We supply the drives that turn the rotor blades of wind turbines, three motors to a turbine, each on its own planetary gearbox in the hub. We need a flange-mounted servo motor with a holding brake and a fan for this job.

1. Rating: 4.5 kW at 1450 rpm from a 288 V three-phase converter, with short peaks of 75 N m.
2. Brake: holds 100 N m whenever its power fails. Wear must be taken up on site. 230 V is available.
3. Gearbox face: IEC flange FF215, 250 outside, spigot 180 by 4, four 14.5 holes on a 215 circle.
4. Shaft: spline DIN 5480 W28 x 1.25 x 21, standing out 60, with an M10 centre thread. It carries 1,000 N sideways, 30 in front of the flange face.
5. Room: 800 mm behind the flange face, 400 above the shaft axis, and 140 below it and to either side.
6. Mass: 100 kg at most, lifted at one point.
7. Cooling: the motor often holds a blade without turning and must stay cool then too. The cabinet can feed a 270 W fan at 230 V.
8. Surroundings: IP54, -30 to +40 °C. The hub turns, so the motor works in every attitude.
9. Plugs: power through a rectangular size 16 B connector from above, signals through a 12-pole M23 from behind. The converter wants 1,024 pulses a turn and a speed voltage of 20 V at 1000 rpm.
10. Volume and cost: 2,000 a year, at a works cost of 1,400 euros or less. Tooling must pay for itself within two years.
11. Maker: we are a motor builder with a machine shop and a sheet-metal shop. We have no hob for this spline, and we cannot cast pure aluminium.

The designer's answer:

**What the blade asks of the motor**

4,500 W at 1450 rpm is 29.6 N m. The largest torque on the shaft comes from the brake: it must hold 100 N m at its worst, so it gives more when new. I size the shaft and everything behind it for 127 N m. The other hard case is standstill under load, when the winding heats and the shaft moves no air.

**A cage motor from a standard lamination set**

A permanent-magnet rotor would be shorter, but it needs magnets and its own laminations. The room allows a longer core, so cost decides for a four-pole cage motor built on bought IEC 112 packs. The rotor comes with its cage already cast, because we cannot cast pure aluminium. The core is 250 long and the rotor 104.2 across, so the rated shear in the air gap is 29.6 / (π/2 × 0.104² × 0.25) = 7 kPa, which is modest for a blown motor.

**Air that does not depend on the shaft**

A fan on the shaft gives nothing at standstill, so the blower has its own 270 W motor. Behind the motor, its 100 wide scroll would bring the length from 710 to at least 810. Beside the motor it would reach 351 sideways, where 140 is allowed. It therefore stands on top, at the rear. Air drops into a sheet-metal box, passes round the brake and runs forward between the housing's fins.

At an assumed efficiency of 85 % the loss is about 800 W. With a 20 K rise that takes 800 / (1.2 × 1,005 × 20) = 0.033 m³/s, or 120 m³/h.

**One extrusion for fins, slots and rod channels**

The housing is extruded 6063-T6, 443 long and about 6 kg. The same shape in iron would weigh 16 kg and use up the mass margin. The section brings the fins, four T-slots for the cowl and channels for four tie rods, so nobody drills 443 deep.

The stator is shrunk in with 0.18 of interference. Aluminium outgrows steel by 170 × 11e-6 = 0.0019 mm/K, so the grip is gone at 96 K above room temperature. A dowel of 8 then takes the torque. At -30 °C the interference grows to 0.27, and the mean hoop stress is 0.27 / 170 × 69,000 = 110 MPa. It is higher at the rod channels, where 4.7 of wall remains.

The M6 rods, class 8.8, are set to 7 kN. By friction they pass 4 × 7,000 × 0.15 × 0.088 = 370 N m between shields and housing. At -30 °C about 4.7 kN and 250 N m remain. With the housing 80 K warmer they rise to about 10.7 kN, or 530 MPa against a yield of 640.

**Shields and bearings**

Both shields are sand-cast iron. At 2,000 a year patterns are cheap, and iron also serves as the brake's friction face. Behind the flange the collar is cut into four segments, which leaves room for the gearbox's nuts.

Two sealed 6306 bearings carry the rotor in any attitude. The side load of 1,000 N acts 59.5 in front of the front bearing, over a span of 454. With the rotor's weight that gives about 1,230 N. A wave spring adds 400 N along the shaft, so the equivalent load is 0.56 × 1,230 + 2 × 400 = 1,490 N and the life (28,000 / 1,490)³ = 6,600 million turns. The rear bearing is fixed, close to brake and sensors. The front one floats on the wave spring and takes up the 0.4 by which the warm housing outgrows the shaft.

**A shaft stiff enough for a 0.4 air gap**

The shaft is 42CrMo4, 55 across under the core. As a plain beam it has 48EI/L³ = 48 kN/mm, against an estimated magnetic pull of 13 kN/mm. The weakest section is the 24.4 neck behind the spline: 16 × 127,000 / (π × 24.4³) = 45 MPa. Without a hob, we mill the spline with a ball cutter, which leaves a round root. This is slower, but needs no special tool.

**A brake that closes by itself**

Eight springs press an armature on a lined disc, and the disc on the rear shield. New, they give 8 × 391 N × 2 faces × 0.35 × 0.058 m = 127 N m. With friction down to 0.3 and the gap worn from 0.4 to 0.8, 104 N m remain. A single friction face would need twice the spring force and a coil to match.

The coil in the steel yoke should pull about 3,800 N across the worn gap, an estimate to be tested, against springs of 3,000 N there. We build the brake ourselves because its yoke also carries the tachogenerator and the sensor hood. Four threaded sleeves between shield and yoke set the gap and take up 2 mm of wear.

**Two signals behind the brake**

The converter wants pulses and a voltage, so a hollow-shaft tachogenerator and a hollow-shaft encoder sit one behind the other. A die-cast hood covers both, with the M23 socket at its end.

**Sheet metal where a tool would not pay**

The cowl is three laser-cut pieces of 2 mm steel, rolled or folded and welded. A drawn shell would need a large press tool. Eight M6 screws hold it to bars in the T-slots. The wheel's plates are also laser-cut.

The scroll halves, terminal box and lid are die-cast A380, because their lugs, posts and recesses would cost more to mill every time. The blower's connection box is moulded polyamide.

**Leads, plugs and earth**

Winding leads rise through the housing's top into the terminal box. A peak of 75 N m draws about 13 × 75 / 29.6 = 33 A, so the phases use 40 A contacts. A rectifier feeds the coil with 205 V, and the cabinet opens its DC side so that the brake closes quickly. Two cables leave the back of the box, one to the blower and one under the cowl to the brake. The box stands on steel bushes with toothed washers, which bond it to the housing.

**Building it and reaching the brake**

The wound stator is shrunk in first. The rotor enters from behind with the rear shield already on it. The flange shield and tie rods follow, then hub, disc and the preassembled brake, the sensors and their hood, the terminal box, the cowl and the blower.

Before the brake is reset, the blade must be locked mechanically to the hub, because its brake comes off with the motor. Whether the hub has such a lock is a question to the buyer.

To reset the brake, the fitter pulls both plugs, takes the motor off its gearbox, frees the blower cable, undoes eight screws and draws off the cowl. He then rolls back the dust band, slackens four M8 screws and turns the sleeves. The sensors stay mounted, and the encoder's thin spring arm gives as the yoke moves.

**Check against the brief**

The motor can't be released until the buyer has confirmed that the hub has a blade lock.

- Rating, 75 N m peaks and cooling at standstill: to be tested on a brake stand. The blower uses the permitted 270 W.
- Brake, 100 N m: to be tested. The sum gives 104 N m at the worst, which is a thin margin and depends on resetting the gap before it passes 0.8. Each spring must be proved to give 359 N at that gap, where 374 are calculated.
- Wear taken up on site: met for 2 mm if the hub has a blade lock, but only with the motor off its gearbox, because the cowl needs about 985 behind the flange face to come off and there are 800. If the buyer can't allow that, the cowl has to be divided.
- Flange and spline: met, to the standards' sizes (250, 180 by 4, four 14.5 on 215; 60 out, M10), but for the spline's round root, which is 0.2 deeper than a hobbed one. The buyer has to agree to that root.
- Side load: met, by the bearing life above and with 32 × 59,500 / (π × 30³) = 22 MPa of bending in the shaft at the front bearing. With the brake's torque the neck bears √(19² + 3 × 45²) = 80 MPa, which even tripled by notches stays under the 350 or so that 42CrMo4 endures.
- Room: met, with 710 behind the flange, 351 above the axis, and 125 below and to either side. The other 90 behind must take the signal plug and its cable, if need be with an angled plug.
- Mass: met, about 90 kg. The motor hangs tail-down, because brake and blower put its centre of mass behind the lifting thread. That makes the pull a slanting one, for which the 140 kg of a plain M8 eyebolt don't hold. An M8 swivel eye rated for at least 100 kg in every direction must therefore be packed with each motor; it isn't in the model yet. The housing's top strip ends 13 beside the thread and seats a collar of up to 26; with 10 it would seat only the eyebolt's 20. The eye's shank may be 14 long at most, because the stator lies behind the thread. The hold of its thread in the aluminium housing has to be tested.
- IP54, -30 to +40 °C and every attitude: to be tested. The housing wall at the rod channels is the weak spot in the cold. Its notch stress has to be worked out against the alloy's yield of 170 MPa, and the wall thickened if it is higher. In the heat it is the tie rods, and the shields' spigots, which are tight only for the first 40 K or so of warming. Beyond that the rods' friction keeps them centred, with 4 × 7,000 × 0.15 = 4,200 N against the bearing's 1,230.
- Plugs and signals: met, by a size 16 B housing on top, a 12-pole M23 behind, 1,024 lines and 20 V at 1000 rpm.
- Works cost and tooling: not costed. Before release both must be, against 1,400 euros a motor and the 4,000 motors of two years. The bought laminations, the extrusion and the sheet cowl serve them.

design.py (build123d, millimetres) builds the pieces and their assembly, and ends with product, the parts list, where each made piece names the folder of its shop programs. Part 1 of 3:

FILE: design.py
"""Flange-mounted pitch servo motor, frame 112: 4.5 kW at 1450 rpm and 288 V, 100 N m spring brake, 270 W radial blower."""
from math import acos, cos, degrees, pi, radians, sin, tan

from build123d import *


# Stations are x along the shaft, from the flange face. Heights are above the shaft.
AXIS_H = 125
GASKET, GASKET_GAP = 1.5, 1.2  # rubber sheet, free and squeezed
PITCH = {3: 0.5, 4: 0.7, 5: 0.8, 6: 1, 8: 1.25, 10: 1.5, 14: 1, 16: 1.5, 20: 1.5}
TAP_DRILL = {3: 2.5, 4: 3.3, 5: 4.2, 6: 5, 8: 6.8, 10: 8.5, 14: 13, 16: 14.5, 20: 18.5}
CLEAR = {3: 3.4, 4: 4.5, 5: 5.5, 6: 6.6, 8: 9}
DRAFT, SAND_DRAFT = 1.5, 2
CAST_WALL = 2.5

# Flange shield: IEC 60072 B5, FF215
FLANGE_D, FLANGE_T = 250, 15
SPIGOT_D, SPIGOT_H, DISH_D, DISH_Z = 180, 4, 168, -2
BOLT_PCD, BOLT_HOLE = 215, 14.5
COLLAR_R, COLLAR_ANGLE, COLLAR_BLEND, NECK_R = 108, 60, 3, 92
FRONT_WEB_Z, FRONT_HUB_R, FRONT_HUB_Z, FRONT_ROOM_R = -12, 46, -44, 79
FRONT_RIBS, FRONT_RIB_T, FRONT_RIB_Z = 6, 8, -32
RECESS_Z, LIP_D, FRONT_SEAL_Z, SPRING_SEAT_Z = -7, 36, -9, -17

# Housing
HOUSING_X, HOUSING_L = -47, 443
BORE_D, LAND_D, RAW_BORE_D, ROOT_R, TIP_R = 170, 168.5, 168, 91, 102.3
FIN_ROOT, FIN_TIP = 3.4, 2.5
FIN_ANGLES = (22.5, 31, 59, 69, 80, 86, 94, 100, 111, 121, 149, 157.5, 166.5, 176)  # from the top, on both sides
TOP_FIN_ANGLE = 4
STRIP_Y, STRIP_H, RIB_Y = (-30, 7), 98.5, (12, 22)
SLOT_ANGLES = (45, 135, 225, 315)
SLOT_MOUTH, SLOT_W, SLOT_OUT, SLOT_LIP_R, SLOT_TOP_R = 9.4, 15, 20.5, 99.3, 102.7
RIB_D, RIB_TURNED_L, RIB_LEAD = 204.8, 145, (6, 2)  # under the cowl the ribs are turned, with a lead-in
TIE_R, TIE_DEPTH, TIE_L, TIE_CHANNEL = 93, 14, 480, (8.6, 6.6)  # four M6 tie rods 8.8 at 7 kN; their channels leave 4.7 of wall to the bore
TIE_NUT_THREAD, TIE_NUT_H = 5.2, 8  # ISO 7040 M6, of full height to match the rods' class
SHIELD_SPIGOT_D, SHIELD_SPIGOT_H, REAR_SEAT_L, REAR_SEAT_RAMP = BORE_D + 0.08, 5, 8, 4  # tight, to stay centred in the warm housing
LIFT_X, LIFT_Y, STRIP_T = -299, -17, 16  # the lifting thread goes through, for a swivel eye M8 with a shank of 14 at most and a collar of up to 26
LOCK_X, LOCK_D, LOCK_L = -400, 8, 20  # a dowel under the cowl holds the stator when the housing is hot
LEAD_X, LEAD_Y, LEAD_L, LEAD_W = -85, -15.5, 28, 13  # way of the winding's leads
FLAT_H, FRAME_EARTH_X, FRAME_EARTH_DEPTH = 98, -106.5, 10  # the bare flat under the terminal box, and the earth screw in it
HOUSING_END = HOUSING_X - HOUSING_L

# Active parts: four poles, IEC 112 laminations
# The shaft holds the core with 52 kN/mm, against 13 kN/mm of magnetic pull at the rated 0.62 T
CORE_X, CORE_L, STATOR_BORE, AIR_GAP, ROTOR_BORE = -175, 250, 105, 0.4, 55
STATOR_SHRINK = 0.18
STATOR_SLOTS, TOOTH_W, SLOT_R, SLOT_OPENING = 36, 4.6, (54, 70), 2.8
LINER_T, LINER_OVER = 0.3, 4
END_WINDING_R, END_WINDING_GAP, END_WINDING_L = (55, 79), 7, 35
ROTOR_SLOTS, BAR_R, BAR_D, SKEW = 28, (39, 48.5), (3.8, 5.8), 360 / STATOR_SLOTS
RING_R, RING_L, BALANCE_PINS, PIN_D, PIN_L = (33, 51.8), 12, 14, 5, 8
THERMISTOR_ANGLES = (125, 155, 185)
CORE_END = CORE_X - CORE_L

# Bearings 6306, seals DIN 3760 A 30 x 47 x 7
BEARING_ID, BEARING_OD, BEARING_W, BEARING_RINGS = 30, 72, 19, (44.6, 60)
BALL_D, BALL_PCD = 12.3, 52
SEAL_OD, SEAL_W = 47, 7
FRONT_BEARING_X, REAR_BEARING_X = -39, -493  # their rear faces
CLIP_T, CLIP_GROOVE, CLIP_DEPTH = 1.5, 1.6, 0.7  # DIN 471

# Rear shield and bearing cover
REAR_T, REAR_RIM_T, REAR_PARTING, REAR_WEB_Z, REAR_HUB_R, REAR_HUB_Z, REAR_ROOM_R = 20, 13, -8, -8, 52, 18, 78
REAR_SEAL_Z, CLIP_ROOM_D, LUG_D, REAR_RIB_T, REAR_RIB_Z = -15, 62, 16, 18, 2
COVER_T, COVER_BORE, COVER_SCREW_R, COVER_SINK, COVER_GAP = 8, 39, 44, 6, 0.3
COVER_X = HOUSING_END + REAR_HUB_Z + COVER_GAP
COVER_REACH = REAR_BEARING_X + BEARING_W - COVER_X

# Shaft: spline DIN 5480 W28 x 1.25 x 21, centre hole DIN 332 M10
SHAFT_END_L, SPLINE_D, SPLINE_FROM, NECK_D, JOURNAL_X = 60, 27.75, 10, 24.4, -3.5
SPLINE_MODULE, SPLINE_TEETH, SPLINE_ANGLE, SPLINE_SHIFT, SPLINE_PLAY = 1.25, 21, 30, 0.15, 0.04  # teeth 2.18 thick, less the play of the fit
SPLINE_FORM_D, SPLINE_ROOT_R = 25.44, 0.75  # below the hub's tips the root is fully rounded, 0.2 deeper than a hobbed one
CENTRE_DEPTH, CENTRE_CONE_D, TAIL_CONE_D = 22, 16, 5
JOURNAL_D, ABUTMENT_D, ABUTMENT_L = BEARING_ID + 0.01, 38, (8, 16)
BODY_D, CORE_SEAT_D, SHOULDER_D = 53, ROTOR_BORE + 0.06, 58
HUB_BORE, TAIL_D, TACHO_BORE, ENCODER_BORE = 28, 22, 16, 12
HUB_SEAT_D, HUB_SEAT_END, TACHO_SEAT_X, TACHO_SEAT_END, SHAFT_TAIL = HUB_BORE + 0.03, -565, -575, -615, -655
KEY, KEY_DEPTH, HUB_KEY_DEPTH = (8, 7, 45), 4, 3.3  # DIN 6885 A; 82 MPa on the hub's flank at 127 N m
TACHO_KEY, TACHO_KEY_DEPTH, TACHO_KEY_X = (5, 5, 20), 3, -595

# Brake: 8 x 391 N x 2 faces x 0.35 x 58 mm = 127 N m; 104 with a friction of 0.3 and the gap worn to 0.8
BRAKE_X = HOUSING_END - REAR_T
HUB_X, HUB_L, HUB_TEETH_L, HUB_NECK_D, HUB_MODULE, HUB_TEETH = BRAKE_X - 0.5, 50, 25, 42, 2, 24
DISC_D, DISC_T, DISC_HUB_D, DISC_HUB_L, LINING_ID, LINING_T = 130, 5, 64, 14, 100, 3
ARMATURE_D, ARMATURE_BORE, ARMATURE_T, BRAKE_GAP = 164, 66, 9.6, 0.4  # ground from plate of 10
YOKE_D, YOKE_L, YOKE_BORE, YOKE_RECESS_D, YOKE_RECESS_L = 170, 48, 46, 58, 10
COIL_R, COIL_DEPTH, COIL_LEAD_R, COIL_LEAD_ANGLE, COIL_LEAD_D = (48, 66), 32, 60.5, 105, 10
BRAKE_R, BRAKE_SCREW_ANGLE, BRAKE_THREAD = 75.5, 60, 15
SPRING_ANGLES = tuple(a + b for a in range(0, 360, 90) for b in (0, 30))
SPRING_WIRE, SPRING_D, SPRING_COILS, SPRING_FREE, POCKET_D, POCKET_DEPTH = 2.5, 13, 8, 41.5, 13.5, 32
# Threaded sleeves M14 x 1 set the gap and take up 2 of wear, with the screws only slackened; their hexagons keep the armature on the yoke
SLEEVE_D, SLEEVE_L, SLEEVE_BORE, SLEEVE_HEX, SLEEVE_HEAD, SLEEVE_THREAD, YOKE_THREAD, NOTCH_W = 14, 33, 8.5, 16, (17.5, 6), 15, 16, 14.7
# Two dowels in the shield centre the yoke, which slides on them
DOWEL_D, DOWEL_L, DOWEL_ANGLE, DOWEL_SEAT, DOWEL_HOLE, DOWEL_NOTCH_W = 8, 45, 15, 12, (8.05, 17), 10
BAND_T, BAND_GRIP, BAND_FOLD, BAND_GROOVE = 1.2, 7, 2.3, (2, 3, 0.8)  # a groove's distance from the edge, its width and its depth
P_CLIP_X, P_CLIP_ANGLE, P_CLIP_REACH, P_CLIP_WALL, P_CLIP_THREAD = -571, 80, 11, 1.2, 8  # the P-clip of the brake's cable
ARMATURE_X = BRAKE_X - 2 * LINING_T - DISC_T
YOKE_X = ARMATURE_X - ARMATURE_T - BRAKE_GAP
YOKE_END, SPRING_L = YOKE_X - YOKE_L, POCKET_DEPTH + BRAKE_GAP
KEY_X = HUB_X - HUB_L / 2

# Sensors and their hood
TACHO_D, TACHO_L, TACHO_SCREW_R, TACHO_RECESS = 84, 40, 33, (84.05, 3)
ENCODER_D, ENCODER_L, ENCODER_X = 58, 32, -630
ARM_T, ARM_W, ARM_SPACER_L, ARM_ENDS = 0.3, 7, 12, (37.5, 90, 22, 15)  # radius and angle on the tachogenerator, and on the encoder
HOOD_D, HOOD_L, HOOD_FLANGE, HOOD_CORNER, HOOD_FLANGE_T, HOOD_SCREW_R, HOOD_BOSS = 95, 108, 106, 36, 5, 53.5, (32, 6)
SENSOR_THREAD = 10
HOOD_X, TACHO_X = YOKE_END - GASKET_GAP, YOKE_END + TACHO_RECESS[1]
TACHO_END = TACHO_X - TACHO_L
ARM_X = TACHO_END - ARM_SPACER_L

# Cowl
COWL_R, COWL_T, COWL_BEND, COWL_TOP = 105, 2, 1, 126
COWL_X, PLENUM_X, COWL_END = -347, -494, -619
COWL_SCREW_X, SPARE_SLOT_STEP, COWL_SLOT_L = (-383.5, -477), 17, 15
HOOD_PLAY, HOOD_TIP_H, BACK_HOLE_D, CLINCH_HOLE = 0.2, 20, 97, 5.4
NUT_SECTION, NUT_X, NUT_LOCK_X = (14, 6), -373, -460  # one tapped bar in each T-slot, flush with the housing's end
WELD_LEG = 4

# Blower, in its own frame: x as the motor's, y up, z toward the connection box
BLOWER_X, FOOT_Y, FOOT_T = -464, -102, 4
SCROLL_HALF, SCROLL_EDGE = 50, 6
SCROLL_REAR, SCROLL_TOP, SCROLL_RADII, THROAT_X = -136, 122, (126, 114, 105, 94), -40
FOOT_X, FOOT_SIZE, FOOT_HOLES, FOOT_HOLE = -91, (120, 130), (105, 115), 5
LUG_ANGLES, LUG_T, LUG_OFFSET, LUG_R, LUG_SPREAD, LUG_BOSS = (23, 165, -60), 5, 3.5, 5.5, 26, 10
CHANNEL_R, DISH_RADII, DISH_DEPTH, DISH_WALL = 5.6, (73, 58), 6, 3
FAN_SCREW_R, FAN_LEAD_D = 29, 16
EYE_D, GUARD_D, GUARD_ID, GUARD_SCREW_R, GUARD_BOSS = 164, 182, 167, 87.5, (9, 8)
BELL_T, BELL_R, BELL_RADII, BELL_ANGLE, BELL_THROAT = 1, 79, (14, 4), 70, 122
MESH_PITCH, MESH_WIRE, RIM_T, RIM_BEND, RIM_H = 8, 1, 1, 1.2, 2.8
ARROWS, ARROW_H = ((-106, 4, 10, 35), (-123, -3, 8, 23)), 0.5  # ways of wheel and air, cast on the inlet half: tail, width and length
BLOWER_PLATE, BLOWER_PLATE_AT, PLATE_T = (40, 60), (-108, -62), 0.3
WHEEL_D, WHEEL_ID, WHEEL_T, WHEEL_Z, WHEEL_SCREW_R = 160, 132, 1, 28, 51.5
BLADES, BLADE_L, BLADE_T, BLADE_R, BLADE_LEAN = 36, 60, 0.8, 73, 20
BLADE_FLAT, BLADE_BEND, BLADE_ANGLE, BLADE_TIP, TAB_W, TAB_HEAD = 6, 4, 35, 1.5, 4, (5.6, 1)
FAN_ROTOR_D, FAN_STATOR_D = 92, 72
FANBOX, FANBOX_R, FANBOX_H, FANBOX_LID_H, FANBOX_WALL, FANBOX_TURN = 83, 9, 36, 18, 2.5, 135
FANBOX_SEAM, FANBOX_LIP, FANBOX_NOTCH = ((-28, -17), (22, 8)), 2, 6.4
FANBOX_SCREW_X, FANBOX_GLAND, GLAND_HOLE, FANBOX_POST, FANBOX_POST_H = 35.5, (17, 22), 16.5, 14, 10
FANBOX_BOSS_R, FANBOX_STOP_R, FANBOX_FOOT_R, CAPACITOR = 4.3, 2.5, 4, (48, 20, 34)
FOAM, FAN_LID_SEAL, FANBOX_GAP = 2, 1.75, 1.4  # foam under the box and silicone under its lid, free; both squeezed to the gap
BLOWER_H = COWL_TOP + GASKET_GAP - FOOT_Y
DISH_FLOOR = SCROLL_HALF - DISH_DEPTH
OUTLET_X, OUTLET_SIZE = (SCROLL_REAR + THROAT_X) / 2, (88, 94)

# Terminal box
BOX_X, BOX_SIZE, BOX_H, BOX_CORNER, BOX_WALL = -120, (140, 96), 34, 10, 3
BOX_RIM, BOX_RIM_T, EAR_W, EAR_H, LID_SCREWS = (150, 108), 3, 11, 12, (137, 96)
PAD_X, PAD_Y, ENTRY_Z, ENTRY_DEPTH = (-12, 51), 52, 17, 5
ENTRIES = ((35.5, 26), (2, 20))  # closed entries for M25 and M20: place and diameter
GLAND_Y, GLAND_Z, GLAND_WALL = (-6, 18), 15, 6
SEAT_X, SEAT_SIZE, SEAT_H, SEAT_T, SEAT_FOOT_Y, SEAT_SCREWS = -95, 86, 9.2, 4, (-27, 24), (68, 34)
SEAT_GAP = 1.4  # closed-cell foam on both faces of the seat, squeezed until the box stands on its bushes
BUSH_D, BUSH_HOLE, SPOT_FACE = 8, 8.2, (11, 0.3)  # steel bushes stop the box's screws
TOOTHED_WASHER, LUG_SHEET = {4: (8, 4.3, 0.5), 5: (10, 5.3, 0.6)}, 0.8  # DIN 6798 A, pressed flat
POST_D, POST_H, POST_THREAD = 9, 12, 7.5
PLATE_X, STUD_PITCH, RECTIFIER_AT, EARTH_AT = -18, (18, 22), (34, 33), (-42, -32)
POSTS = [(PLATE_X - 9, 0), (PLATE_X + 9, 0), (RECTIFIER_AT[0] - 10, RECTIFIER_AT[1]), (RECTIFIER_AT[0] + 10, RECTIFIER_AT[1]), EARTH_AT]
LID_SIZE, LID_R, LID_T, LID_H, PANEL_SIZE, PANEL_CORNER = (152, 110), 7, 4, 8, (140, 100), 15
LID_THREAD, LID_BOSS_Z = 8, -4  # blind threads for the connector
RATING_PLATE, RATING_PLATE_AT = (60, 18), (-6.5, 32.5)
SEAT_Z = FLAT_H + SEAT_GAP
BOX_Z = SEAT_Z + SEAT_H + SEAT_GAP
LID_Z = BOX_Z + BOX_H + GASKET_GAP

# Connector: bulkhead housing of size 16 B, panel cut-out 84 x 35, holes 103 x 32
PLUG_FLANGE, PLUG_FLANGE_T, PLUG_HOLES, PLUG_CUTOUT = (113, 43), 4, (103, 32), (84, 35)
PLUG_L, PLUG_STEP, PLUG_H, PLUG_COVER_H, INSERT_SCREWS, INSERT_SEAT = 93, 18, 27, 43, (77.5, 27), 22
PIVOT_X, PIVOT_Z, LATCH_Y, LATCH_T, PEG_AT, PEG_D = 28.5, 22, 22.2, 1.2, (21, 33.5), 5.5
REAR_LATCH_OPEN, LATCH_TRAVEL = 35, 55
PLUG_Z = LID_Z + LID_H + GASKET_GAP

CABLE_D, LEAD_D, CORE_D, GLAND_L, TIE_AT = 7, 3, 2, 24, (-304, 5, 117)
CORES = ("brown plastic", "blue plastic", "yellow plastic")  # live, neutral, earth
CAP_AT = (38, 55)
DOWN = (Align.CENTER, Align.CENTER, Align.MAX)
UP = (Align.CENTER, Align.CENTER, Align.MIN)


def polar(radius, angle):
    return radius * cos(radians(angle)), radius * sin(radians(angle))


def circle_of(radius, count, start=0):
    return [polar(radius, start + 360 * k / count) for k in range(count)]


def corners(size, x=0, y=0):
    return [(x + i * size[0] / 2, y + j * size[1] / 2) for i, j in ((1, 1), (-1, 1), (-1, -1), (1, -1))]


def lean(height, angle=DRAFT):
    return height * tan(radians(angle))


def outline(points, plane=Plane.XY):
    """A closed outline; a third number rounds that corner."""
    with BuildSketch(plane) as sketch:
        Polygon(*[p[:2] for p in points], align=None)
        for p in points:
            if len(p) > 2:
                fillet(sketch.vertices().sort_by_distance((p[0], p[1], 0))[0], p[2])
    return sketch.sketch


def half_section(points):
    """The half section (radius, z) of a round piece."""
    return outline(points, Plane.XZ)


def octagon(size, corner, radius, z=0):
    """A rectangle with cut and rounded corners."""
    x, y = size[0] / 2, size[1] / 2
    quarter = [(x, y - corner), (x - corner, y)]
    half = quarter + [(-a, b) for a, b in reversed(quarter)]
    return outline([(a, b, radius) for a, b in half + [(-a, -b) for a, b in half]], Plane.XY.offset(z))


def drafted(sketch, height, angle=DRAFT):
    """A sketch drawn up or down by height, narrowing by the angle."""
    with BuildPart() as prism:
        extrude(sketch, abs(height), dir=(0, 0, 1), taper=angle)
        if height < 0:
            mirror(about=Plane.XY.offset(sketch.face().center().Z), mode=Mode.REPLACE)
    return prism.part


def rounded(size, radius, z=0, at=(0, 0)):
    with BuildSketch(Plane.XY.offset(z)) as sketch:
        with Locations(at):
            RectangleRounded(*size, radius)
    return sketch.sketch


def tapped(d, depth):
    """A blind tapped hole down from z = 0, with the rest of its drilled hole."""
    r, end = TAP_DRILL[d] / 2, depth + 2 * PITCH[d]
    with BuildPart() as hole:
        revolve(half_section([(0, 0), (d / 2, 0), (d / 2, -depth), (r, -depth), (r, -end), (0, -end - lean(r, 20))]), Axis.Z)
    return hole.part


def reamed(d, depth):
    """A blind reamed hole down from z = 0, with the rest of its drilled hole."""
    r, end = (round(d) - 0.2) / 2, depth + 1
    with BuildPart() as hole:
        revolve(half_section([(0, 0), (d / 2 + 0.5, 0), (d / 2, -0.5), (d / 2, -depth), (r, -depth), (r, -end), (0, -end - lean(r, 20))]), Axis.Z)
    return hole.part


def tooth_flanks(module, teeth, radii, pressure=20, shift=0, thicker=0):
    """For each involute tooth its two flanks, as points at the given radii."""
    pitch_r, alpha = module * teeth / 2, radians(pressure)
    base_r = pitch_r * cos(alpha)
    half = (module * (pi / 2 + 2 * shift * tan(alpha)) + thicker) / (2 * pitch_r) + tan(alpha) - alpha
    rolls = [acos(min(base_r / r, 1)) for r in radii]
    spans = [degrees(half - tan(a) + a) for a in rolls]
    return [([polar(r, k * 360 / teeth - s) for r, s in zip(radii, spans)], [polar(r, k * 360 / teeth + s) for r, s in zip(radii, spans)][::-1]) for k in range(teeth)]


def toothed(flanks, z=0):
    with BuildSketch(Plane.XY.offset(z)) as sketch:
        with BuildLine():
            for (rising, falling), (following, _) in zip(flanks, flanks[1:] + flanks[:1]):
                ThreePointArc(*rising)
                Line(rising[-1], falling[0])
                ThreePointArc(*falling)
                Line(falling[-1], following[0])
        make_face()
    return sketch.sketch


# ---------------------------------------------------------------- housing and shields

def housing_section():
    """The extruded section, seen from the shaft end."""
    fin = outline([(ROOT_R - 1, -FIN_ROOT / 2), (TIP_R, -FIN_TIP / 2, 1), (TIP_R, FIN_TIP / 2, 1), (ROOT_R - 1, FIN_ROOT / 2)])
    half = [(ROOT_R, -SLOT_W / 2, 1), (SLOT_LIP_R, -SLOT_W / 2, 0.5), (SLOT_LIP_R, -SLOT_MOUTH / 2, 0.5), (COWL_R, -SLOT_MOUTH / 2)]
    t_slot = outline(half + [(p[0], -p[1], *p[2:]) for p in reversed(half)])
    with BuildSketch() as section:
        with PolarLocations(COWL_R - 9, 4, SLOT_ANGLES[0]):
            Rectangle(18, SLOT_OUT)
        with Locations((sum(RIB_Y) / 2, COWL_R - 9)):
            Rectangle(RIB_Y[1] - RIB_Y[0], 18)
        Circle(SLOT_TOP_R, mode=Mode.INTERSECT)
        Circle(ROOT_R)
        with Locations((sum(STRIP_Y) / 2, STRIP_H - 8)):
            Rectangle(STRIP_Y[1] - STRIP_Y[0], 16)
        with PolarLocations(STRIP_H - 6, 3, 180, 270):  # metal round the tie rods' holes
            Rectangle(12, 13)
        with Locations(*[Rot(Z=90 - a) for a in (TOP_FIN_ANGLE, *FIN_ANGLES, *(-a for a in FIN_ANGLES))]):
            add(fin)
        with Locations(*[Rot(Z=a) for a in SLOT_ANGLES]):
            add(t_slot, mode=Mode.SUBTRACT)
        with PolarLocations(TIE_R, 4):
            SlotOverall(*TIE_CHANNEL, rotation=90, mode=Mode.SUBTRACT)
        Circle(RAW_BORE_D / 2, mode=Mode.SUBTRACT)
    return section.sketch


def housing_bore():
    """Both shields' seats and the stator's as one line, from the front; the land between them is the stator's shoulder."""
    r, land, shoulder, seat = BORE_D / 2, LAND_D / 2, CORE_END - HOUSING_X, REAR_SEAT_L - HOUSING_L
    return [(r + 0.8, 0), (r, -0.8), (r, shoulder), (land, shoulder), (land, seat + REAR_SEAT_RAMP), (r, seat), (r, 0.8 - HOUSING_L), (r + 0.8, -HOUSING_L)]


def housing_ribs():
    """The turned tops of the ribs, from the rear end."""
    r, (length, drop) = RIB_D / 2, RIB_LEAD
    return [(r - drop, -HOUSING_L), (r, length - HOUSING_L), (r, RIB_TURNED_L - HOUSING_L), (COWL_R, RIB_TURNED_L - HOUSING_L)]


def make_housing():
    seat_end = SEAT_X - SEAT_SIZE / 2 - 2 - HOUSING_X
    top = Plane(origin=(0, STRIP_H, -HOUSING_X), x_dir=(0, 0, 1), z_dir=(0, 1, 0))  # its x and y are the motor's
    with BuildPart() as housing:
        extrude(housing_section(), -HOUSING_L)
        revolve(half_section([(0, 0), *housing_bore(), (0, -HOUSING_L)]), Axis.Z, mode=Mode.SUBTRACT)
        revolve(half_section([*housing_ribs(), (COWL_R, -HOUSING_L)]), Axis.Z, mode=Mode.SUBTRACT)
        with Locations((0, FLAT_H, 0)):  # flat for the terminal box
            Box(SEAT_SIZE, 10, -seat_end, align=(Align.CENTER, Align.MIN, Align.MAX), mode=Mode.SUBTRACT)
        with BuildSketch(top):
            with Locations((LEAD_X, LEAD_Y)):
                SlotOverall(LEAD_L, LEAD_W)
            with Locations(*corners(SEAT_SCREWS, SEAT_X)):
                Circle(5 / 2)
            for x, d in ((LIFT_X, 8), (LOCK_X, LOCK_D)):
                with Locations((x, LIFT_Y)):
                    Circle(d / 2)
        extrude(amount=-20, mode=Mode.SUBTRACT)
        with Locations(top.location * Pos(FRAME_EARTH_X, LEAD_Y, FLAT_H - STRIP_H)):
            add(tapped(5, FRAME_EARTH_DEPTH), mode=Mode.SUBTRACT)
    return housing.part


def collar_segment(z):
    """One of the four segments behind the flange; the notches between them take the flange's nuts."""
    half = COLLAR_ANGLE / 2
    with BuildSketch(Plane.XY.offset(z)) as segment:
        Circle(COLLAR_R + 1)
        Circle(FRONT_ROOM_R + 3, mode=Mode.SUBTRACT)
        Polygon((0, 0), polar(FLANGE_D, -half), polar(FLANGE_D, half), align=None, mode=Mode.INTERSECT)
        fillet(segment.vertices().sort_by(Axis.X)[-2:], 5)
    return segment.sketch


def flange_back(shield):
    return shield.faces().filter_by(Plane.XY).filter_by_position(Axis.Z, -FLANGE_T - 0.01, -FLANGE_T + 0.01).sort_by(SortBy.AREA)[-1]


def front_rib():
    rib = outline(corners((FRONT_ROOM_R - FRONT_HUB_R + 6, FRONT_RIB_T + 1), (FRONT_HUB_R + FRONT_ROOM_R) / 2), Plane.XY.offset(FRONT_WEB_Z + 1))
    return drafted(rib, FRONT_RIB_Z - FRONT_WEB_Z - 1, SAND_DRAFT)


def make_flange_shield():
    rim, spigot, pilot, seat, seal = FLANGE_D / 2, SPIGOT_D / 2, SHIELD_SPIGOT_D / 2, BEARING_OD / 2, SEAL_OD / 2
    end = HOUSING_X - SHIELD_SPIGOT_H
    with BuildPart() as shield:
        revolve(half_section([
            (LIP_D / 2, RECESS_Z), (seal, RECESS_Z), (seal, DISH_Z), (DISH_D / 2 - 0.5, DISH_Z, 3), (DISH_D / 2, SPIGOT_H), (spigot - 0.8, SPIGOT_H), (spigot, SPIGOT_H - 0.8), (spigot, 0),
            (rim - 1, 0), (rim, -1), (rim, -FLANGE_T), (NECK_R + 1, -FLANGE_T), (NECK_R, HOUSING_X), (pilot, HOUSING_X), (pilot, end + 0.8), (pilot - 0.8, end),
            (FRONT_ROOM_R, end), (FRONT_ROOM_R - 2, FRONT_WEB_Z, 5), (FRONT_HUB_R + 2, FRONT_WEB_Z, 5), (FRONT_HUB_R, FRONT_HUB_Z), (seat + 1, FRONT_HUB_Z), (seat, FRONT_HUB_Z + 1),
            (seat, SPRING_SEAT_Z), (seal + 0.5, SPRING_SEAT_Z), (seal, SPRING_SEAT_Z + 1), (seal, FRONT_SEAL_Z), (LIP_D / 2, FRONT_SEAL_Z)]), Axis.Z)
        with PolarLocations(0, 4):
            add(drafted(collar_segment(-FLANGE_T), HOUSING_X + FLANGE_T, SAND_DRAFT))
        fillet(flange_back(shield.part).inner_wires()[0].edges(), COLLAR_BLEND)
        with PolarLocations(0, FRONT_RIBS):
            add(front_rib())
        with PolarLocations(BOLT_PCD / 2, 4, 45):
            Cylinder(BOLT_HOLE / 2, FLANGE_T, align=DOWN, mode=Mode.SUBTRACT)
        with Locations(*[Pos(x, y, HOUSING_X) * Rot(X=180) for x, y in circle_of(TIE_R, 4)]):
            add(tapped(6, TIE_DEPTH), mode=Mode.SUBTRACT)
    return shield.part


def rear_lug(stock=0):
    """A lug for a tie rod, drafted both ways from the parting."""
    with BuildSketch(Plane.XY.offset(REAR_PARTING)) as middle:
        with Locations((TIE_R - 2, 0)):
            SlotCenterToCenter(4, LUG_D)
    with BuildPart() as lug:
        for end in (stock, -REAR_RIM_T - stock):
            add(drafted(middle.sketch, end - REAR_PARTING, SAND_DRAFT))
    return lug.part


def rear_rib():
    """A rib under each screw and dowel of the brake."""
    rib = outline(corners((REAR_ROOM_R - REAR_HUB_R + 6, REAR_RIB_T), (REAR_HUB_R + REAR_ROOM_R) / 2 - 1), Plane.XY.offset(REAR_WEB_Z - 1))
    return drafted(rib, REAR_RIB_Z - REAR_WEB_Z + 1, SAND_DRAFT)


def rear_rib_places():
    return [Rot(Z=a) for a in (*range(BRAKE_SCREW_ANGLE, 360, 90), DOWEL_ANGLE, DOWEL_ANGLE + 180)]


def band_groove(edge, way):
    """The groove for a bead of the dust band, as (radius, z), going from an edge up (1) or down (-1)."""
    (start, width, depth), r = BAND_GROOVE, YOKE_D / 2
    near, far = edge + way * start, edge + way * (start + width)
    return [(r, near), (r - depth, near), (r - depth, far), (r, far)]


def make_rear_shield():
    pilot, seat, seal, shoulder, spigot = SHIELD_SPIGOT_D / 2, BEARING_OD / 2, SEAL_OD / 2, REAR_BEARING_X - HOUSING_END, YOKE_D / 2
    with BuildPart() as shield:
        revolve(half_section([
            (LIP_D / 2, -REAR_T), (spigot - 0.5, -REAR_T), (spigot, 0.5 - REAR_T), *band_groove(-REAR_T, 1), (spigot, -REAR_RIM_T),
            (ROOT_R, -REAR_RIM_T), (ROOT_R + 0.25, REAR_PARTING), (ROOT_R, 0), (pilot, 0), (pilot, SHIELD_SPIGOT_H - 0.8), (pilot - 0.8, SHIELD_SPIGOT_H),
            (REAR_ROOM_R, SHIELD_SPIGOT_H), (REAR_ROOM_R - 1, REAR_WEB_Z, 4), (REAR_HUB_R + 2, REAR_WEB_Z, 4), (REAR_HUB_R, REAR_HUB_Z), (seat + 1, REAR_HUB_Z), (seat, REAR_HUB_Z - 1),
            (seat, shoulder), (CLIP_ROOM_D / 2, shoulder), (CLIP_ROOM_D / 2, REAR_SEAL_Z + SEAL_W + 1), (seal + 0.5, REAR_SEAL_Z + SEAL_W + 1), (seal, REAR_SEAL_Z + SEAL_W),
            (seal, REAR_SEAL_Z), (LIP_D / 2, REAR_SEAL_Z)]), Axis.Z)
        with PolarLocations(0, 4):
            add(rear_lug())
        with Locations(*rear_rib_places()):
            add(rear_rib())
        with PolarLocations(TIE_R, 4):
            Hole(CLEAR[6] / 2)
        with Locations(*[Pos(x, y, -REAR_T) * Rot(X=180) for x, y in circle_of(COVER_SCREW_R, 3, 90)]):
            CounterBoreHole(CLEAR[5] / 2, 5, COVER_SINK)
        with Locations(*[Pos(x, y, -REAR_T) * Rot(X=180) for x, y in circle_of(BRAKE_R, 4, BRAKE_SCREW_ANGLE)]):
            add(tapped(8, BRAKE_THREAD), mode=Mode.SUBTRACT)
        with Locations(*[Pos(x, y, -REAR_T) * Rot(X=180) for x, y in circle_of(BRAKE_R, 2, DOWEL_ANGLE)]):
            add(reamed(DOWEL_D, DOWEL_SEAT + 1), mode=Mode.SUBTRACT)
    return shield.part


def make_bearing_cover():
    """Its spigot clamps the rear bearing's outer ring; its flange stays clear of the shield."""
    pilot, reach = BEARING_OD / 2 - 0.05, COVER_REACH
    with BuildPart() as cover:
        revolve(half_section([(COVER_BORE / 2, COVER_T), (REAR_HUB_R - 0.5, COVER_T), (REAR_HUB_R, COVER_T - 0.5), (REAR_HUB_R, 0), (pilot, 0), (pilot, reach + 0.4), (pilot - 0.4, reach),
                              (CLIP_ROOM_D / 2, reach), (CLIP_ROOM_D / 2, 1), (COVER_BORE / 2, 1)]), Axis.Z)
        with PolarLocations(COVER_SCREW_R, 3, 90):
            Hole(5 / 2)
    return cover.part


# ---------------------------------------------------------------- shaft and active parts

def shaft_steps():
    """Diameter and rear end of each step, from the front journal."""
    rear = REAR_BEARING_X + BEARING_W
    return [(JOURNAL_D, FRONT_BEARING_X), (ABUTMENT_D, FRONT_BEARING_X - ABUTMENT_L[0]), (BODY_D, CORE_X + 2), (CORE_SEAT_D, CORE_END), (SHOULDER_D, rear + ABUTMENT_L[1]), (ABUTMENT_D, rear),
            (JOURNAL_D, HUB_X), (HUB_SEAT_D, HUB_SEAT_END), (TAIL_D, TACHO_SEAT_X), (TACHO_BORE - 0.02, TACHO_SEAT_END), (ENCODER_BORE - 0.02, SHAFT_TAIL)]


def shaft_grooves():
    """Circlip grooves: the seat's diameter and the flank that bears."""
    return [(BEARING_ID, REAR_BEARING_X - CLIP_T), (HUB_BORE, HUB_X - HUB_L - CLIP_T)]


def shaft_keyways():
    """Middle, seat's radius, depth and key of the keyways for brake hub and tachogenerator."""
    return [(KEY_X, HUB_BORE / 2, KEY_DEPTH, KEY), (TACHO_KEY_X, TACHO_BORE / 2, TACHO_KEY_DEPTH, TACHO_KEY)]


def shaft_profile():
    """The outside from end to end, with a lead-in chamfer on each step."""
    steps, tip, neck = shaft_steps(), SPLINE_D / 2, NECK_D / 2
    points = [(tip - 1, SHAFT_END_L), (tip, SHAFT_END_L - 1), (tip, SPLINE_FROM + tip - neck), (neck, SPLINE_FROM), (neck, SPLINE_FROM - 7), (tip, JOURNAL_X + 1.5), (JOURNAL_D / 2, JOURNAL_X)]
    for (d, z), (next_d, _) in zip(steps, steps[1:] + [(0, 0)]):
        edge = 0.3 if d == JOURNAL_D else 0.5
        if next_d > d:
            points += [(d / 2, z), (next_d / 2 - edge, z), (next_d / 2, z - edge)]
        else:
            points += [(d / 2, z + edge), (d / 2 - edge, z), (next_d / 2, z)]
    return points[:-1]


def spline_space():
    """The space between two teeth, on +x: involute flanks and a round root."""
    radii = (SPLINE_FORM_D / 2, (SPLINE_FORM_D + SPLINE_D) / 4, SPLINE_D / 2 + 0.1)
    (_, falling), (rising, _) = tooth_flanks(SPLINE_MODULE, SPLINE_TEETH, radii, SPLINE_ANGLE, SPLINE_SHIFT, -SPLINE_PLAY)[:2]
    with BuildSketch() as space:
        with BuildLine():
            ThreePointArc(*falling)
            RadiusArc(falling[-1], rising[0], SPLINE_ROOT_R)
            ThreePointArc(*rising)
            Line(rising[-1], falling[0])
        make_face()
    return Rot(Z=-180 / SPLINE_TEETH) * space.sketch


def make_shaft():
    with BuildPart() as shaft:
        revolve(half_section([(0, SHAFT_END_L - lean(CENTRE_CONE_D / 2, 60)), (CENTRE_CONE_D / 2, SHAFT_END_L), *shaft_profile(), (TAIL_CONE_D / 2, SHAFT_TAIL), (0, SHAFT_TAIL + lean(TAIL_CONE_D / 2, 60))]), Axis.Z)
        with Locations((0, 0, SHAFT_END_L)):
            add(tapped(10, CENTRE_DEPTH), mode=Mode.SUBTRACT)
        for d, flank in shaft_grooves():
            revolve(half_section([(d / 2 - CLIP_DEPTH, flank), (d, flank), (d, flank + CLIP_GROOVE), (d / 2 - CLIP_DEPTH, flank + CLIP_GROOVE)]), Axis.Z, mode=Mode.SUBTRACT)
        with BuildSketch(Plane.XY.offset(SPLINE_FROM)):
            with PolarLocations(0, SPLINE_TEETH):
                add(spline_space())
        extrude(amount=SHAFT_END_L, mode=Mode.SUBTRACT)
        for z, radius, depth, (width, _, length) in shaft_keyways():
            with BuildSketch(Plane(origin=(radius - depth, 0, z), x_dir=(0, 0, 1), z_dir=(1, 0, 0))):
                SlotOverall(length, width)
            extrude(amount=depth, mode=Mode.SUBTRACT)
    return shaft.part


def stator_slot(inset=0):
    """A slot between parallel teeth; inset leaves room for the liner."""
    near, far = SLOT_R[0] + inset, SLOT_R[1] - inset
    half = [r * tan(pi / STATOR_SLOTS) - TOOTH_W / 2 - inset for r in (near, far)]
    return outline([(near, -half[0]), (far, -half[1], 2.5 - inset), (far, half[1], 2.5 - inset), (near, half[0])])


def make_stator_pack():
    """500 sheets of 0.5, stamped and cleated, drawn as one solid"""
    with BuildPart() as pack:
        with BuildSketch():
            Circle((BORE_D + STATOR_SHRINK) / 2)
            Circle(STATOR_BORE / 2, mode=Mode.SUBTRACT)
            with PolarLocations(0, STATOR_SLOTS):
                add(stator_slot(), mode=Mode.SUBTRACT)
            with PolarLocations(STATOR_BORE / 2, STATOR_SLOTS):
                Rectangle(4, SLOT_OPENING, mode=Mode.SUBTRACT)
        extrude(amount=-CORE_L)
        chamfer(pack.edges().filter_by(GeomType.CIRCLE).group_by(SortBy.RADIUS)[-1], 0.4)
        with Locations(Pos(LIFT_Y, STRIP_H, LOCK_X - CORE_X) * Rot(X=90)):  # drilled through the housing's hole, after shrinking
            Cylinder(LOCK_D / 2, LOCK_L, align=UP, mode=Mode.SUBTRACT)
    return pack.part


def make_slot_liner():
    with BuildPart() as liner:
        with BuildSketch(Plane.XY.offset(LINER_OVER)):
            add(stator_slot())
            add(stator_slot(LINER_T), mode=Mode.SUBTRACT)
        extrude(amount=-CORE_L - 2 * LINER_OVER)
    return liner.part


def make_winding():
    """The coil sides in their slots and both laced end windings, each bundle as one section"""
    with BuildPart() as winding:
        with BuildSketch(Plane.XY.offset(END_WINDING_GAP + 10)):
            with PolarLocations(0, STATOR_SLOTS):
                add(stator_slot(LINER_T))
        extrude(amount=-CORE_L - 2 * (END_WINDING_GAP + 10))
        for z in (END_WINDING_GAP, -CORE_L - END_WINDING_GAP - END_WINDING_L):
            inner, outer = END_WINDING_R
            revolve(half_section([(inner, z, 8), (outer, z, 8), (outer, z + END_WINDING_L, 8), (inner, z + END_WINDING_L, 8)]), Axis.Z)
    return winding.part


def rotor_bars():
    """The bars, skewed by one slot of the stator."""
    (near, far), (small, large) = BAR_R, BAR_D
    with BuildSketch() as section:
        with BuildLine():
            Line((near, -small / 2), (far, -large / 2))
            ThreePointArc((far, -large / 2), (far + large / 2, 0), (far, large / 2))
            Line((far, large / 2), (near, small / 2))
            ThreePointArc((near, small / 2), (near - small / 2, 0), (near, -small / 2))
        make_face()
    with BuildPart() as bars:
        with PolarLocations(0, ROTOR_SLOTS):
            add(Solid.extrude_linear_with_rotation(section.face(), (0, 0, 0), (0, 0, -CORE_L), SKEW))
    return bars.part


def make_rotor_pack():
    """Pressed on the shaft, then turned between its centres to the air gap and balanced on the cage's pins."""
    with BuildPart() as pack:
        with BuildSketch():
            Circle(STATOR_BORE / 2 - AIR_GAP)
            Circle(ROTOR_BORE / 2, mode=Mode.SUBTRACT)
        extrude(amount=-CORE_L)
        chamfer(pack.edges().filter_by(GeomType.CIRCLE).group_by(SortBy.RADIUS)[0], 0.8)
        add(rotor_bars(), mode=Mode.SUBTRACT)
    return pack.part


def make_rotor_cage():
    """Al 99.5, die-cast into the pack by the maker of the laminations."""
    inner, outer = RING_R
    with BuildPart() as cage:
        revolve(half_section([(inner, 0), (outer, 0), (outer - 0.5, RING_L, 1.5), (inner + 1, RING_L, 1.5)]), Axis.Z)
        with Locations(*[(x, y, RING_L) for x, y in circle_of((inner + outer) / 2, BALANCE_PINS)]):
            Cone(PIN_D / 2, PIN_D / 2 - 0.5, PIN_L, align=UP)
        mirror(about=Plane.XY.offset(-CORE_L / 2))
        add(rotor_bars())
    return cage.part


def make_ring(outer, inner, height):
    with BuildPart() as ring:
        with BuildSketch():
            Circle(outer / 2)
            Circle(inner / 2, mode=Mode.SUBTRACT)
        extrude(amount=height)
    return ring.part


def make_bearing_inner():
    with BuildPart() as ring:
        revolve(half_section([(BEARING_ID / 2, 0, 1), (BEARING_RINGS[0] / 2, 0), (BEARING_RINGS[0] / 2, BEARING_W), (BEARING_ID / 2, BEARING_W, 1)]), Axis.Z)
        with Locations((0, 0, BEARING_W / 2)):
            Torus(BALL_PCD / 2, BALL_D / 2 + 0.03, mode=Mode.SUBTRACT)
    return ring.part


def make_bearing_outer():
    """The outer ring with its two seals, and the caged balls as one ring"""
    seal, ring, outer = BEARING_RINGS[0] / 2 + 0.05, BEARING_RINGS[1] / 2, BEARING_OD / 2
    with BuildPart() as bearing:
        side = [(ring, 2), (seal, 2), (seal, 0.6), (ring, 0.6), (ring, 0), (outer, 0, 1)]
        revolve(half_section(side + [(r, BEARING_W - z, *corner) for r, z, *corner in reversed(side)]), Axis.Z)
        with Locations((0, 0, BEARING_W / 2)):
            Torus(BALL_PCD / 2, BALL_D / 2)
    return bearing.part


def make_shaft_seal():
    """Its back is at z = 0; the lip is drawn into the shaft. The front one faces the gearbox's oil, the rear one the bearing's grease."""
    outer, lip = SEAL_OD / 2 + 0.04, BEARING_ID / 2 - 0.2
    with BuildPart() as seal:
        revolve(half_section([(lip + 0.8, 0), (outer, 0, 0.6), (outer, SEAL_W - 0.6), (outer - 0.6, SEAL_W), (outer - 2, SEAL_W), (outer - 2, 2), (lip + 2.4, 2), (lip + 2.4, 6), (lip + 0.8, 6), (lip, 5), (lip + 0.8, 3)]), Axis.Z)
    return seal.part


def make_wave_spring():
    height, strip = SPRING_SEAT_Z - FRONT_BEARING_X - BEARING_W, 0.6
    with BuildPart() as spring:
        rims = [Edge.make_spline([(*polar(r, a), (height - strip) / 2 * (1 + cos(radians(4 * a)))) for a in range(0, 360, 15)], periodic=True) for r in (BEARING_OD / 2 - 5.5, BEARING_OD / 2 - 0.5)]
        extrude(Face.make_surface_from_curves(*rims), strip, dir=(0, 0, 1))
    return spring.part


def make_circlip(d):
    groove = d / 2 - CLIP_DEPTH
    with BuildPart() as clip:
        with BuildSketch():
            with Locations((0.6, 0)):
                Circle(groove + 2.7)
            with Locations((-groove - 2, 0)):
                RectangleRounded(6, 12, 2)
            Circle(groove, mode=Mode.SUBTRACT)
            with Locations((-groove - 2, 0)):
                Rectangle(10, 2, mode=Mode.SUBTRACT)
                with GridLocations(0, 7, 1, 2):
                    Circle(1, mode=Mode.SUBTRACT)
        extrude(amount=CLIP_T)
    return clip.part


def make_key(width, height, length):
    with BuildPart() as key:
        with BuildSketch():
            SlotOverall(length - 0.1, width)
        extrude(amount=height)
    return key.part


def make_thermistor():
    with BuildPart() as bead:
        with BuildSketch():
            SlotOverall(12, 4, rotation=90)
        extrude(amount=3)
    return bead.part


# ---------------------------------------------------------------- brake and sensors

def make_brake_hub():
    """Its neck reaches into the yoke, to hold the long key."""
    pitch_r = HUB_MODULE * HUB_TEETH / 2
    tip, bore, neck = pitch_r + HUB_MODULE, HUB_BORE / 2, HUB_NECK_D / 2
    with BuildPart() as hub:
        extrude(toothed(tooth_flanks(HUB_MODULE, HUB_TEETH, (pitch_r - 1.25 * HUB_MODULE, pitch_r, tip + 0.2))), -HUB_L)
        revolve(half_section([(bore + 0.3, 0), (tip - 1, 0), (tip, -1), (tip, 1 - HUB_TEETH_L), (tip - 1, -HUB_TEETH_L), (neck, -HUB_TEETH_L), (neck, 0.5 - HUB_L), (neck - 0.5, -HUB_L),
                              (bore + 0.3, -HUB_L), (bore, 0.3 - HUB_L), (bore, -0.3)]), Axis.Z, mode=Mode.INTERSECT)
        Box(bore + HUB_KEY_DEPTH, KEY[0] + 0.02, HUB_L, align=(Align.MIN, Align.CENTER, Align.MAX), mode=Mode.SUBTRACT)
    return hub.part


def disc_teeth():
    """The inner teeth, with 0.25 of backlash on the hub."""
    pitch_r = HUB_MODULE * HUB_TEETH / 2
    return tooth_flanks(HUB_MODULE, HUB_TEETH, (pitch_r - 0.6 * HUB_MODULE, pitch_r + 0.3 * HUB_MODULE, pitch_r + 1.2 * HUB_MODULE), thicker=0.25)


def make_brake_disc():
    """The carrier of both linings; z = 0 is the face of its web toward the shield."""
    hub = DISC_HUB_D / 2
    with BuildPart() as disc:
        revolve(half_section([(0, 0), (DISC_D / 2, 0), (DISC_D / 2, -DISC_T), (hub, -DISC_T), (hub, -DISC_HUB_L), (0, -DISC_HUB_L)]), Axis.Z)
        extrude(toothed(disc_teeth()), -DISC_HUB_L, mode=Mode.SUBTRACT)
    return disc.part


def make_armature():
    """The sleeves take its torque, in notches wide enough to slide on all four as cut; it passes the dowels with room."""
    with BuildPart() as armature:
        with BuildSketch():
            Circle(ARMATURE_D / 2)
            Circle(ARMATURE_BORE / 2, mode=Mode.SUBTRACT)
            with PolarLocations(BRAKE_R + 10, 4, BRAKE_SCREW_ANGLE):
                SlotCenterToCenter(20, NOTCH_W, mode=Mode.SUBTRACT)
            with PolarLocations(BRAKE_R + 10, 2, DOWEL_ANGLE):
                SlotCenterToCenter(20, DOWEL_NOTCH_W, mode=Mode.SUBTRACT)
        extrude(amount=-ARMATURE_T)
    return armature.part


def hood_screws():
    return circle_of(HOOD_SCREW_R, 4, BRAKE_SCREW_ANGLE)


def clip_seat():
    """Where the P-clip's screw enters the yoke; z points out."""
    return Rot(Z=P_CLIP_ANGLE) * Pos(YOKE_D / 2, 0, P_CLIP_X - YOKE_X) * Rot(Y=90)


def make_brake_yoke():
    """The recess in its back centres the tachogenerator; the coil's cable leaves through the floor of its groove."""
    outer, bore, recess, register, floor = YOKE_D / 2, YOKE_BORE / 2, YOKE_RECESS_D / 2, TACHO_RECESS[0] / 2, TACHO_X - YOKE_X
    with BuildPart() as yoke:
        revolve(half_section([(recess, 0), (outer, 0), *band_groove(0, -1), (outer, 1 - YOKE_L), (outer - 1, -YOKE_L), (register + 0.5, -YOKE_L), (register, 0.5 - YOKE_L), (register, floor),
                              (bore, floor), (bore, -YOKE_RECESS_L), (recess, -YOKE_RECESS_L)]), Axis.Z)
        revolve(half_section([(COIL_R[0], 0), (COIL_R[1], 0), (COIL_R[1], -COIL_DEPTH), (COIL_R[0], -COIL_DEPTH)]), Axis.Z, mode=Mode.SUBTRACT)
        with Locations(*[polar(BRAKE_R, a) for a in SPRING_ANGLES]):
            Cylinder(POCKET_D / 2, POCKET_DEPTH, align=DOWN, mode=Mode.SUBTRACT)
        with PolarLocations(BRAKE_R, 4, BRAKE_SCREW_ANGLE):
            Hole(CLEAR[8] / 2)
            add(tapped(SLEEVE_D, YOKE_THREAD), mode=Mode.SUBTRACT)
        with PolarLocations(BRAKE_R, 2, DOWEL_ANGLE):
            add(reamed(*DOWEL_HOLE), mode=Mode.SUBTRACT)
        with Locations(polar(COIL_LEAD_R, COIL_LEAD_ANGLE)):
            Hole(COIL_LEAD_D / 2)
        for d, z, places in ((5, -YOKE_L, hood_screws()), (4, floor, circle_of(TACHO_SCREW_R, 2))):
            with Locations(*[Pos(x, y, z) * Rot(X=180) for x, y in places]):
                add(tapped(d, SENSOR_THREAD + 2), mode=Mode.SUBTRACT)
        with Locations(clip_seat()):
            add(tapped(4, P_CLIP_THREAD), mode=Mode.SUBTRACT)
    return yoke.part


def make_brake_coil():
    return make_ring(2 * COIL_R[1] - 0.2, 2 * COIL_R[0] + 0.2, COIL_DEPTH - 1)


def make_brake_spring():
    return make_ring(SPRING_D, SPRING_D - 2 * SPRING_WIRE, SPRING_L)

def sleeve_profile():
    """The outside from the threaded tip to the face that bears on the shield, at z = 0."""
    shank, (head, height) = SLEEVE_D / 2, (SLEEVE_HEAD[0] / 2, SLEEVE_HEAD[1])
    return [(shank - 0.8, -SLEEVE_L), (shank, 0.8 - SLEEVE_L), (shank, -height), (head, -height), (head, -0.4), (head - 0.4, 0)]


def make_brake_sleeve():
    bore = SLEEVE_BORE / 2
    with BuildPart() as sleeve:
        with BuildSketch():
            RegularPolygon(SLEEVE_HEX / 2, 6, major_radius=False)
        extrude(amount=-SLEEVE_L)
        revolve(half_section([(bore, -SLEEVE_L), *sleeve_profile(), (bore, 0)]), Axis.Z, mode=Mode.INTERSECT)
    return sleeve.part


def make_dust_band():
    """A bead at each end is stretched into its groove, in shield and yoke; the fold between them follows the adjustment. z = 0 is the shield's back."""
    r, yoke = YOKE_D / 2, YOKE_X - BRAKE_X
    beads = [[(x - 0.2 * (x < r), z) for x, z in band_groove(edge, way)] for edge, way in ((0, 1), (yoke, -1))]
    fold = [(r, -2), (r + BAND_FOLD, -6), (r + BAND_FOLD, yoke + 6), (r, yoke + 2)]
    inside = [(r, BAND_GRIP), *beads[0][::-1], *fold, *beads[1], (r, yoke - BAND_GRIP)]
    outside = [(x + BAND_T, z) for x, z in (inside[0], *fold, inside[-1])]
    with BuildPart() as band:
        revolve(half_section(inside + outside[::-1]), Axis.Z)
    return band.part


def make_cable_clip():
    """A P-clip; z = 0 lies on the yoke, and x runs along the cable."""
    loop = CABLE_D / 2 + P_CLIP_WALL
    with BuildPart() as clip:
        with BuildSketch(Plane.YZ):
            Polygon((5, 0), (5, 2 * P_CLIP_WALL), (-P_CLIP_REACH, 2 * P_CLIP_WALL), (-P_CLIP_REACH, 0), align=None)
            with Locations((-P_CLIP_REACH, loop)):
                Circle(loop)
                Circle(CABLE_D / 2, mode=Mode.SUBTRACT)
        extrude(amount=5, both=True)
        Hole(CLEAR[4] / 2)
    return clip.part


def make_grommet():
    """Seals and grips the brake's cable in the yoke; z = 0 bears on the yoke."""
    bore, shank = CABLE_D / 2, COIL_LEAD_D / 2 + 0.25
    with BuildPart() as grommet:
        revolve(half_section([(bore, -8), (shank - 0.7, -8), (shank, -7), (shank, 0), (6.5, 0), (6.5, 2, 0.6), (bore + 0.4, 2), (bore, 0)]), Axis.Z)
    return grommet.part


def arm_ends():
    """The torque arm's screws: on the tachogenerator's spacer, and on the encoder."""
    return Vector(polar(*ARM_ENDS[:2])), Vector(polar(*ARM_ENDS[2:]))


def make_tacho_stator():
    with BuildPart() as stator:
        Cylinder(TACHO_D / 2, TACHO_L, align=DOWN)
        chamfer(stator.edges().sort_by(Axis.Z)[-1], 0.5)
        Hole(22)
        with PolarLocations(TACHO_SCREW_R, 2):
            Hole(CLEAR[4] / 2)
        with Locations(arm_ends()[0] + (0, 0, -TACHO_L)):
            Cylinder(3 / 2, 8, align=UP, mode=Mode.SUBTRACT)
    return stator.part


def make_tacho_rotor():
    """Keyed, and shut in between the shaft's shoulder and the encoder's hub."""
    length = TACHO_SEAT_X - TACHO_SEAT_END
    with BuildPart() as rotor:
        add(make_ring(43.4, TACHO_BORE, length))
        Box(TACHO_BORE / 2 + 2.3, TACHO_KEY[0] + 0.02, length, align=(Align.MIN, Align.CENTER, Align.MIN), mode=Mode.SUBTRACT)
    return rotor.part


def make_encoder_body():
    boss = ARM_X - ARM_T - ENCODER_X
    with BuildPart() as body:
        Cylinder(ENCODER_D / 2, ENCODER_L, align=DOWN)
        Cylinder(9.05, ENCODER_L - 5, align=DOWN, mode=Mode.SUBTRACT)
        with Locations(arm_ends()[1] + (0, 0, boss)):
            Cylinder(ARM_W / 2, boss, align=DOWN)
            Cylinder(3 / 2, 8, align=DOWN, mode=Mode.SUBTRACT)
    return body.part


def make_encoder_hub():
    collar = ENCODER_X - TACHO_SEAT_END
    with BuildPart() as hub:
        revolve(half_section([(ENCODER_BORE / 2, -collar), (11, -collar), (11, 0.5), (9, 0.5), (9, 6 - ENCODER_L), (ENCODER_BORE / 2, 6 - ENCODER_L)]), Axis.Z)
        with Locations(Pos(0, 0, 4) * Rot(X=90)):
            Cylinder(4 / 2, 12, align=UP, mode=Mode.SUBTRACT)
    return hub.part


def make_torque_arm():
    """A flat leaf across the shaft: stiff against turning, and about 1 N/mm along it, so that only its hub places the encoder."""
    fixed, free = arm_ends()
    with BuildPart() as arm:
        with BuildSketch():
            SlotCenterPoint((fixed + free) / 2, fixed, ARM_W)
            with Locations(fixed, free):
                Circle(CLEAR[3] / 2, mode=Mode.SUBTRACT)
        extrude(amount=-ARM_T)
    return arm.part


def make_arm_spacer():
    """A hexagon spacer M3; its stud points to -z."""
    with BuildPart() as spacer:
        with BuildSketch():
            RegularPolygon(5.5 / 2, 6, major_radius=False)
        extrude(amount=ARM_SPACER_L)
        Cylinder(3 / 2, 6, align=DOWN)
        with Locations((0, 0, ARM_SPACER_L)):
            Cylinder(3 / 2, 8, align=DOWN, mode=Mode.SUBTRACT)
    return spacer.part


def hood_flange():
    """Square, with the screws in its corners; the brake's cable passes a flat side."""
    with BuildSketch() as flange:
        RectangleRounded(HOOD_FLANGE, HOOD_FLANGE, HOOD_CORNER, rotation=BRAKE_SCREW_ANGLE - 45)
    return flange.sketch


def sensor_hood_casting():
    outer, inner = HOOD_D / 2, HOOD_D / 2 - CAST_WALL
    boss, floor, taper = HOOD_BOSS[0] / 2, CAST_WALL - HOOD_L, lean(HOOD_L, 1)
    with BuildPart() as hood:
        add(drafted(hood_flange(), -HOOD_FLANGE_T, 2))
        fillet(hood.faces().sort_by(Axis.Z)[0].edges(), 1)
        revolve(half_section([(0, -HOOD_FLANGE_T), (outer, -HOOD_FLANGE_T), (outer - taper, -HOOD_L, 6), (0, -HOOD_L)]), Axis.Z)
        fillet(hood.edges().filter_by(GeomType.CIRCLE).filter_by(lambda edge: abs(edge.radius - outer) < 0.01), 1)
        revolve(half_section([(0, 0), (0, floor), (7, floor, 1), (8, HOOD_BOSS[1] - HOOD_L), (boss, HOOD_BOSS[1] - HOOD_L, 1), (boss + 2, floor, 1.5), (inner - taper, floor, 3.5), (inner, 0)]),
                Axis.Z, mode=Mode.SUBTRACT)
    return hood.part


def make_sensor_hood():
    with BuildPart() as hood:
        add(sensor_hood_casting())
        Hole(20 / 2)
        with Locations(*hood_screws()):
            Hole(CLEAR[5] / 2)
    return hood.part


def make_hood_gasket():
    with BuildPart() as gasket:
        with BuildSketch():
            add(hood_flange())
            Circle(HOOD_D / 2 - CAST_WALL, mode=Mode.SUBTRACT)
            with Locations(*hood_screws()):
                Circle(CLEAR[5] / 2, mode=Mode.SUBTRACT)
        extrude(amount=GASKET / 2, both=True)
    return gasket.part


def make_sensor_socket():
    """M23 receptacle with a keyed insert, on an M20 x 1.5 thread."""
    with BuildPart() as socket:
        Cylinder(20 / 2, HOOD_BOSS[1], align=DOWN)
        with BuildSketch():
            RegularPolygon(12.5, 6, major_radius=False)
        extrude(amount=4)
        Cylinder(23 / 2, 21.8, align=UP)
        with Locations((0, 0, 9)):
            Cylinder(9.5, 13, align=UP, mode=Mode.SUBTRACT)
            with PolarLocations(6, 12):
                Cylinder(0.5, 7, align=UP)
            with Locations((9.2, 0)):
                Box(2, 2, 11, align=UP)
    return socket.part


# ---------------------------------------------------------------- cowl

def cowl_slots():
    """Stations of the slots from the front edge: each screw's, and a spare one."""
    return [x + step - COWL_X for x in COWL_SCREW_X for step in (0, SPARE_SLOT_STEP)]


def make_cowl_tube():
    """Sized on a mandrel after welding; it has 1.2 of play on the housing's turned ribs."""
    with BuildPart() as tube:
        with BuildSketch():
            Circle(COWL_R)
            Circle(COWL_R - COWL_T, mode=Mode.SUBTRACT)
        extrude(amount=PLENUM_X - COWL_X)
        with BuildSketch(*[Plane(Rot(Z=a) * Pos(COWL_R, 0, z) * Rot(Y=90)) for a in SLOT_ANGLES for z in cowl_slots()]):
            SlotOverall(COWL_SLOT_L, CLEAR[6], rotation=90)
        extrude(amount=-2 * COWL_T, mode=Mode.SUBTRACT)
    return tube.part


def u_section(radius, top):
    with BuildSketch() as section:
        Circle(radius)
        Rectangle(2 * radius, top, align=(Align.CENTER, Align.MIN))
    return section.sketch


def make_cowl_trough():
    with BuildPart() as trough:
        with BuildSketch():
            add(u_section(COWL_R, COWL_TOP))
            add(u_section(COWL_R - COWL_T, COWL_TOP), mode=Mode.SUBTRACT)
        extrude(amount=COWL_END - PLENUM_X)
        fillet(trough.edges().filter_by(Axis.X).group_by(Axis.Y)[-1], COWL_BEND + COWL_T)
    return trough.part


def make_cowl_hood():
    """Front wall, top and back wall of the cowl's box, folded from one sheet."""
    length, inside, outer = COWL_END - PLENUM_X, COWL_R - COWL_T, COWL_BEND + COWL_T
    side = [(HOOD_TIP_H, 0), (COWL_TOP, 0, outer), (COWL_TOP, length, outer), (-COWL_R, length), (-COWL_R, length + COWL_T),
            (COWL_TOP - COWL_T, length + COWL_T, COWL_BEND), (COWL_TOP - COWL_T, -COWL_T, COWL_BEND), (HOOD_TIP_H, -COWL_T)]
    top = Plane(origin=(0, COWL_TOP, BLOWER_X - PLENUM_X), x_dir=(0, 0, 1), z_dir=(0, 1, 0))  # its x is the blower's
    with BuildPart() as hood:
        extrude(outline(side, Plane.YZ), COWL_R, both=True)
        extrude(u_section(inside - HOOD_PLAY, COWL_TOP), length, mode=Mode.INTERSECT)
        Cylinder(inside, COWL_T, align=DOWN, mode=Mode.SUBTRACT)
        Hole(BACK_HOLE_D / 2)
        with BuildSketch(top):
            with Locations((OUTLET_X, 0)):
                RectangleRounded(*OUTLET_SIZE, 4)
            with Locations(*corners(FOOT_HOLES, FOOT_X)):
                Circle(CLINCH_HOLE / 2)
        extrude(amount=-COWL_T, mode=Mode.SUBTRACT)
    return hood.part
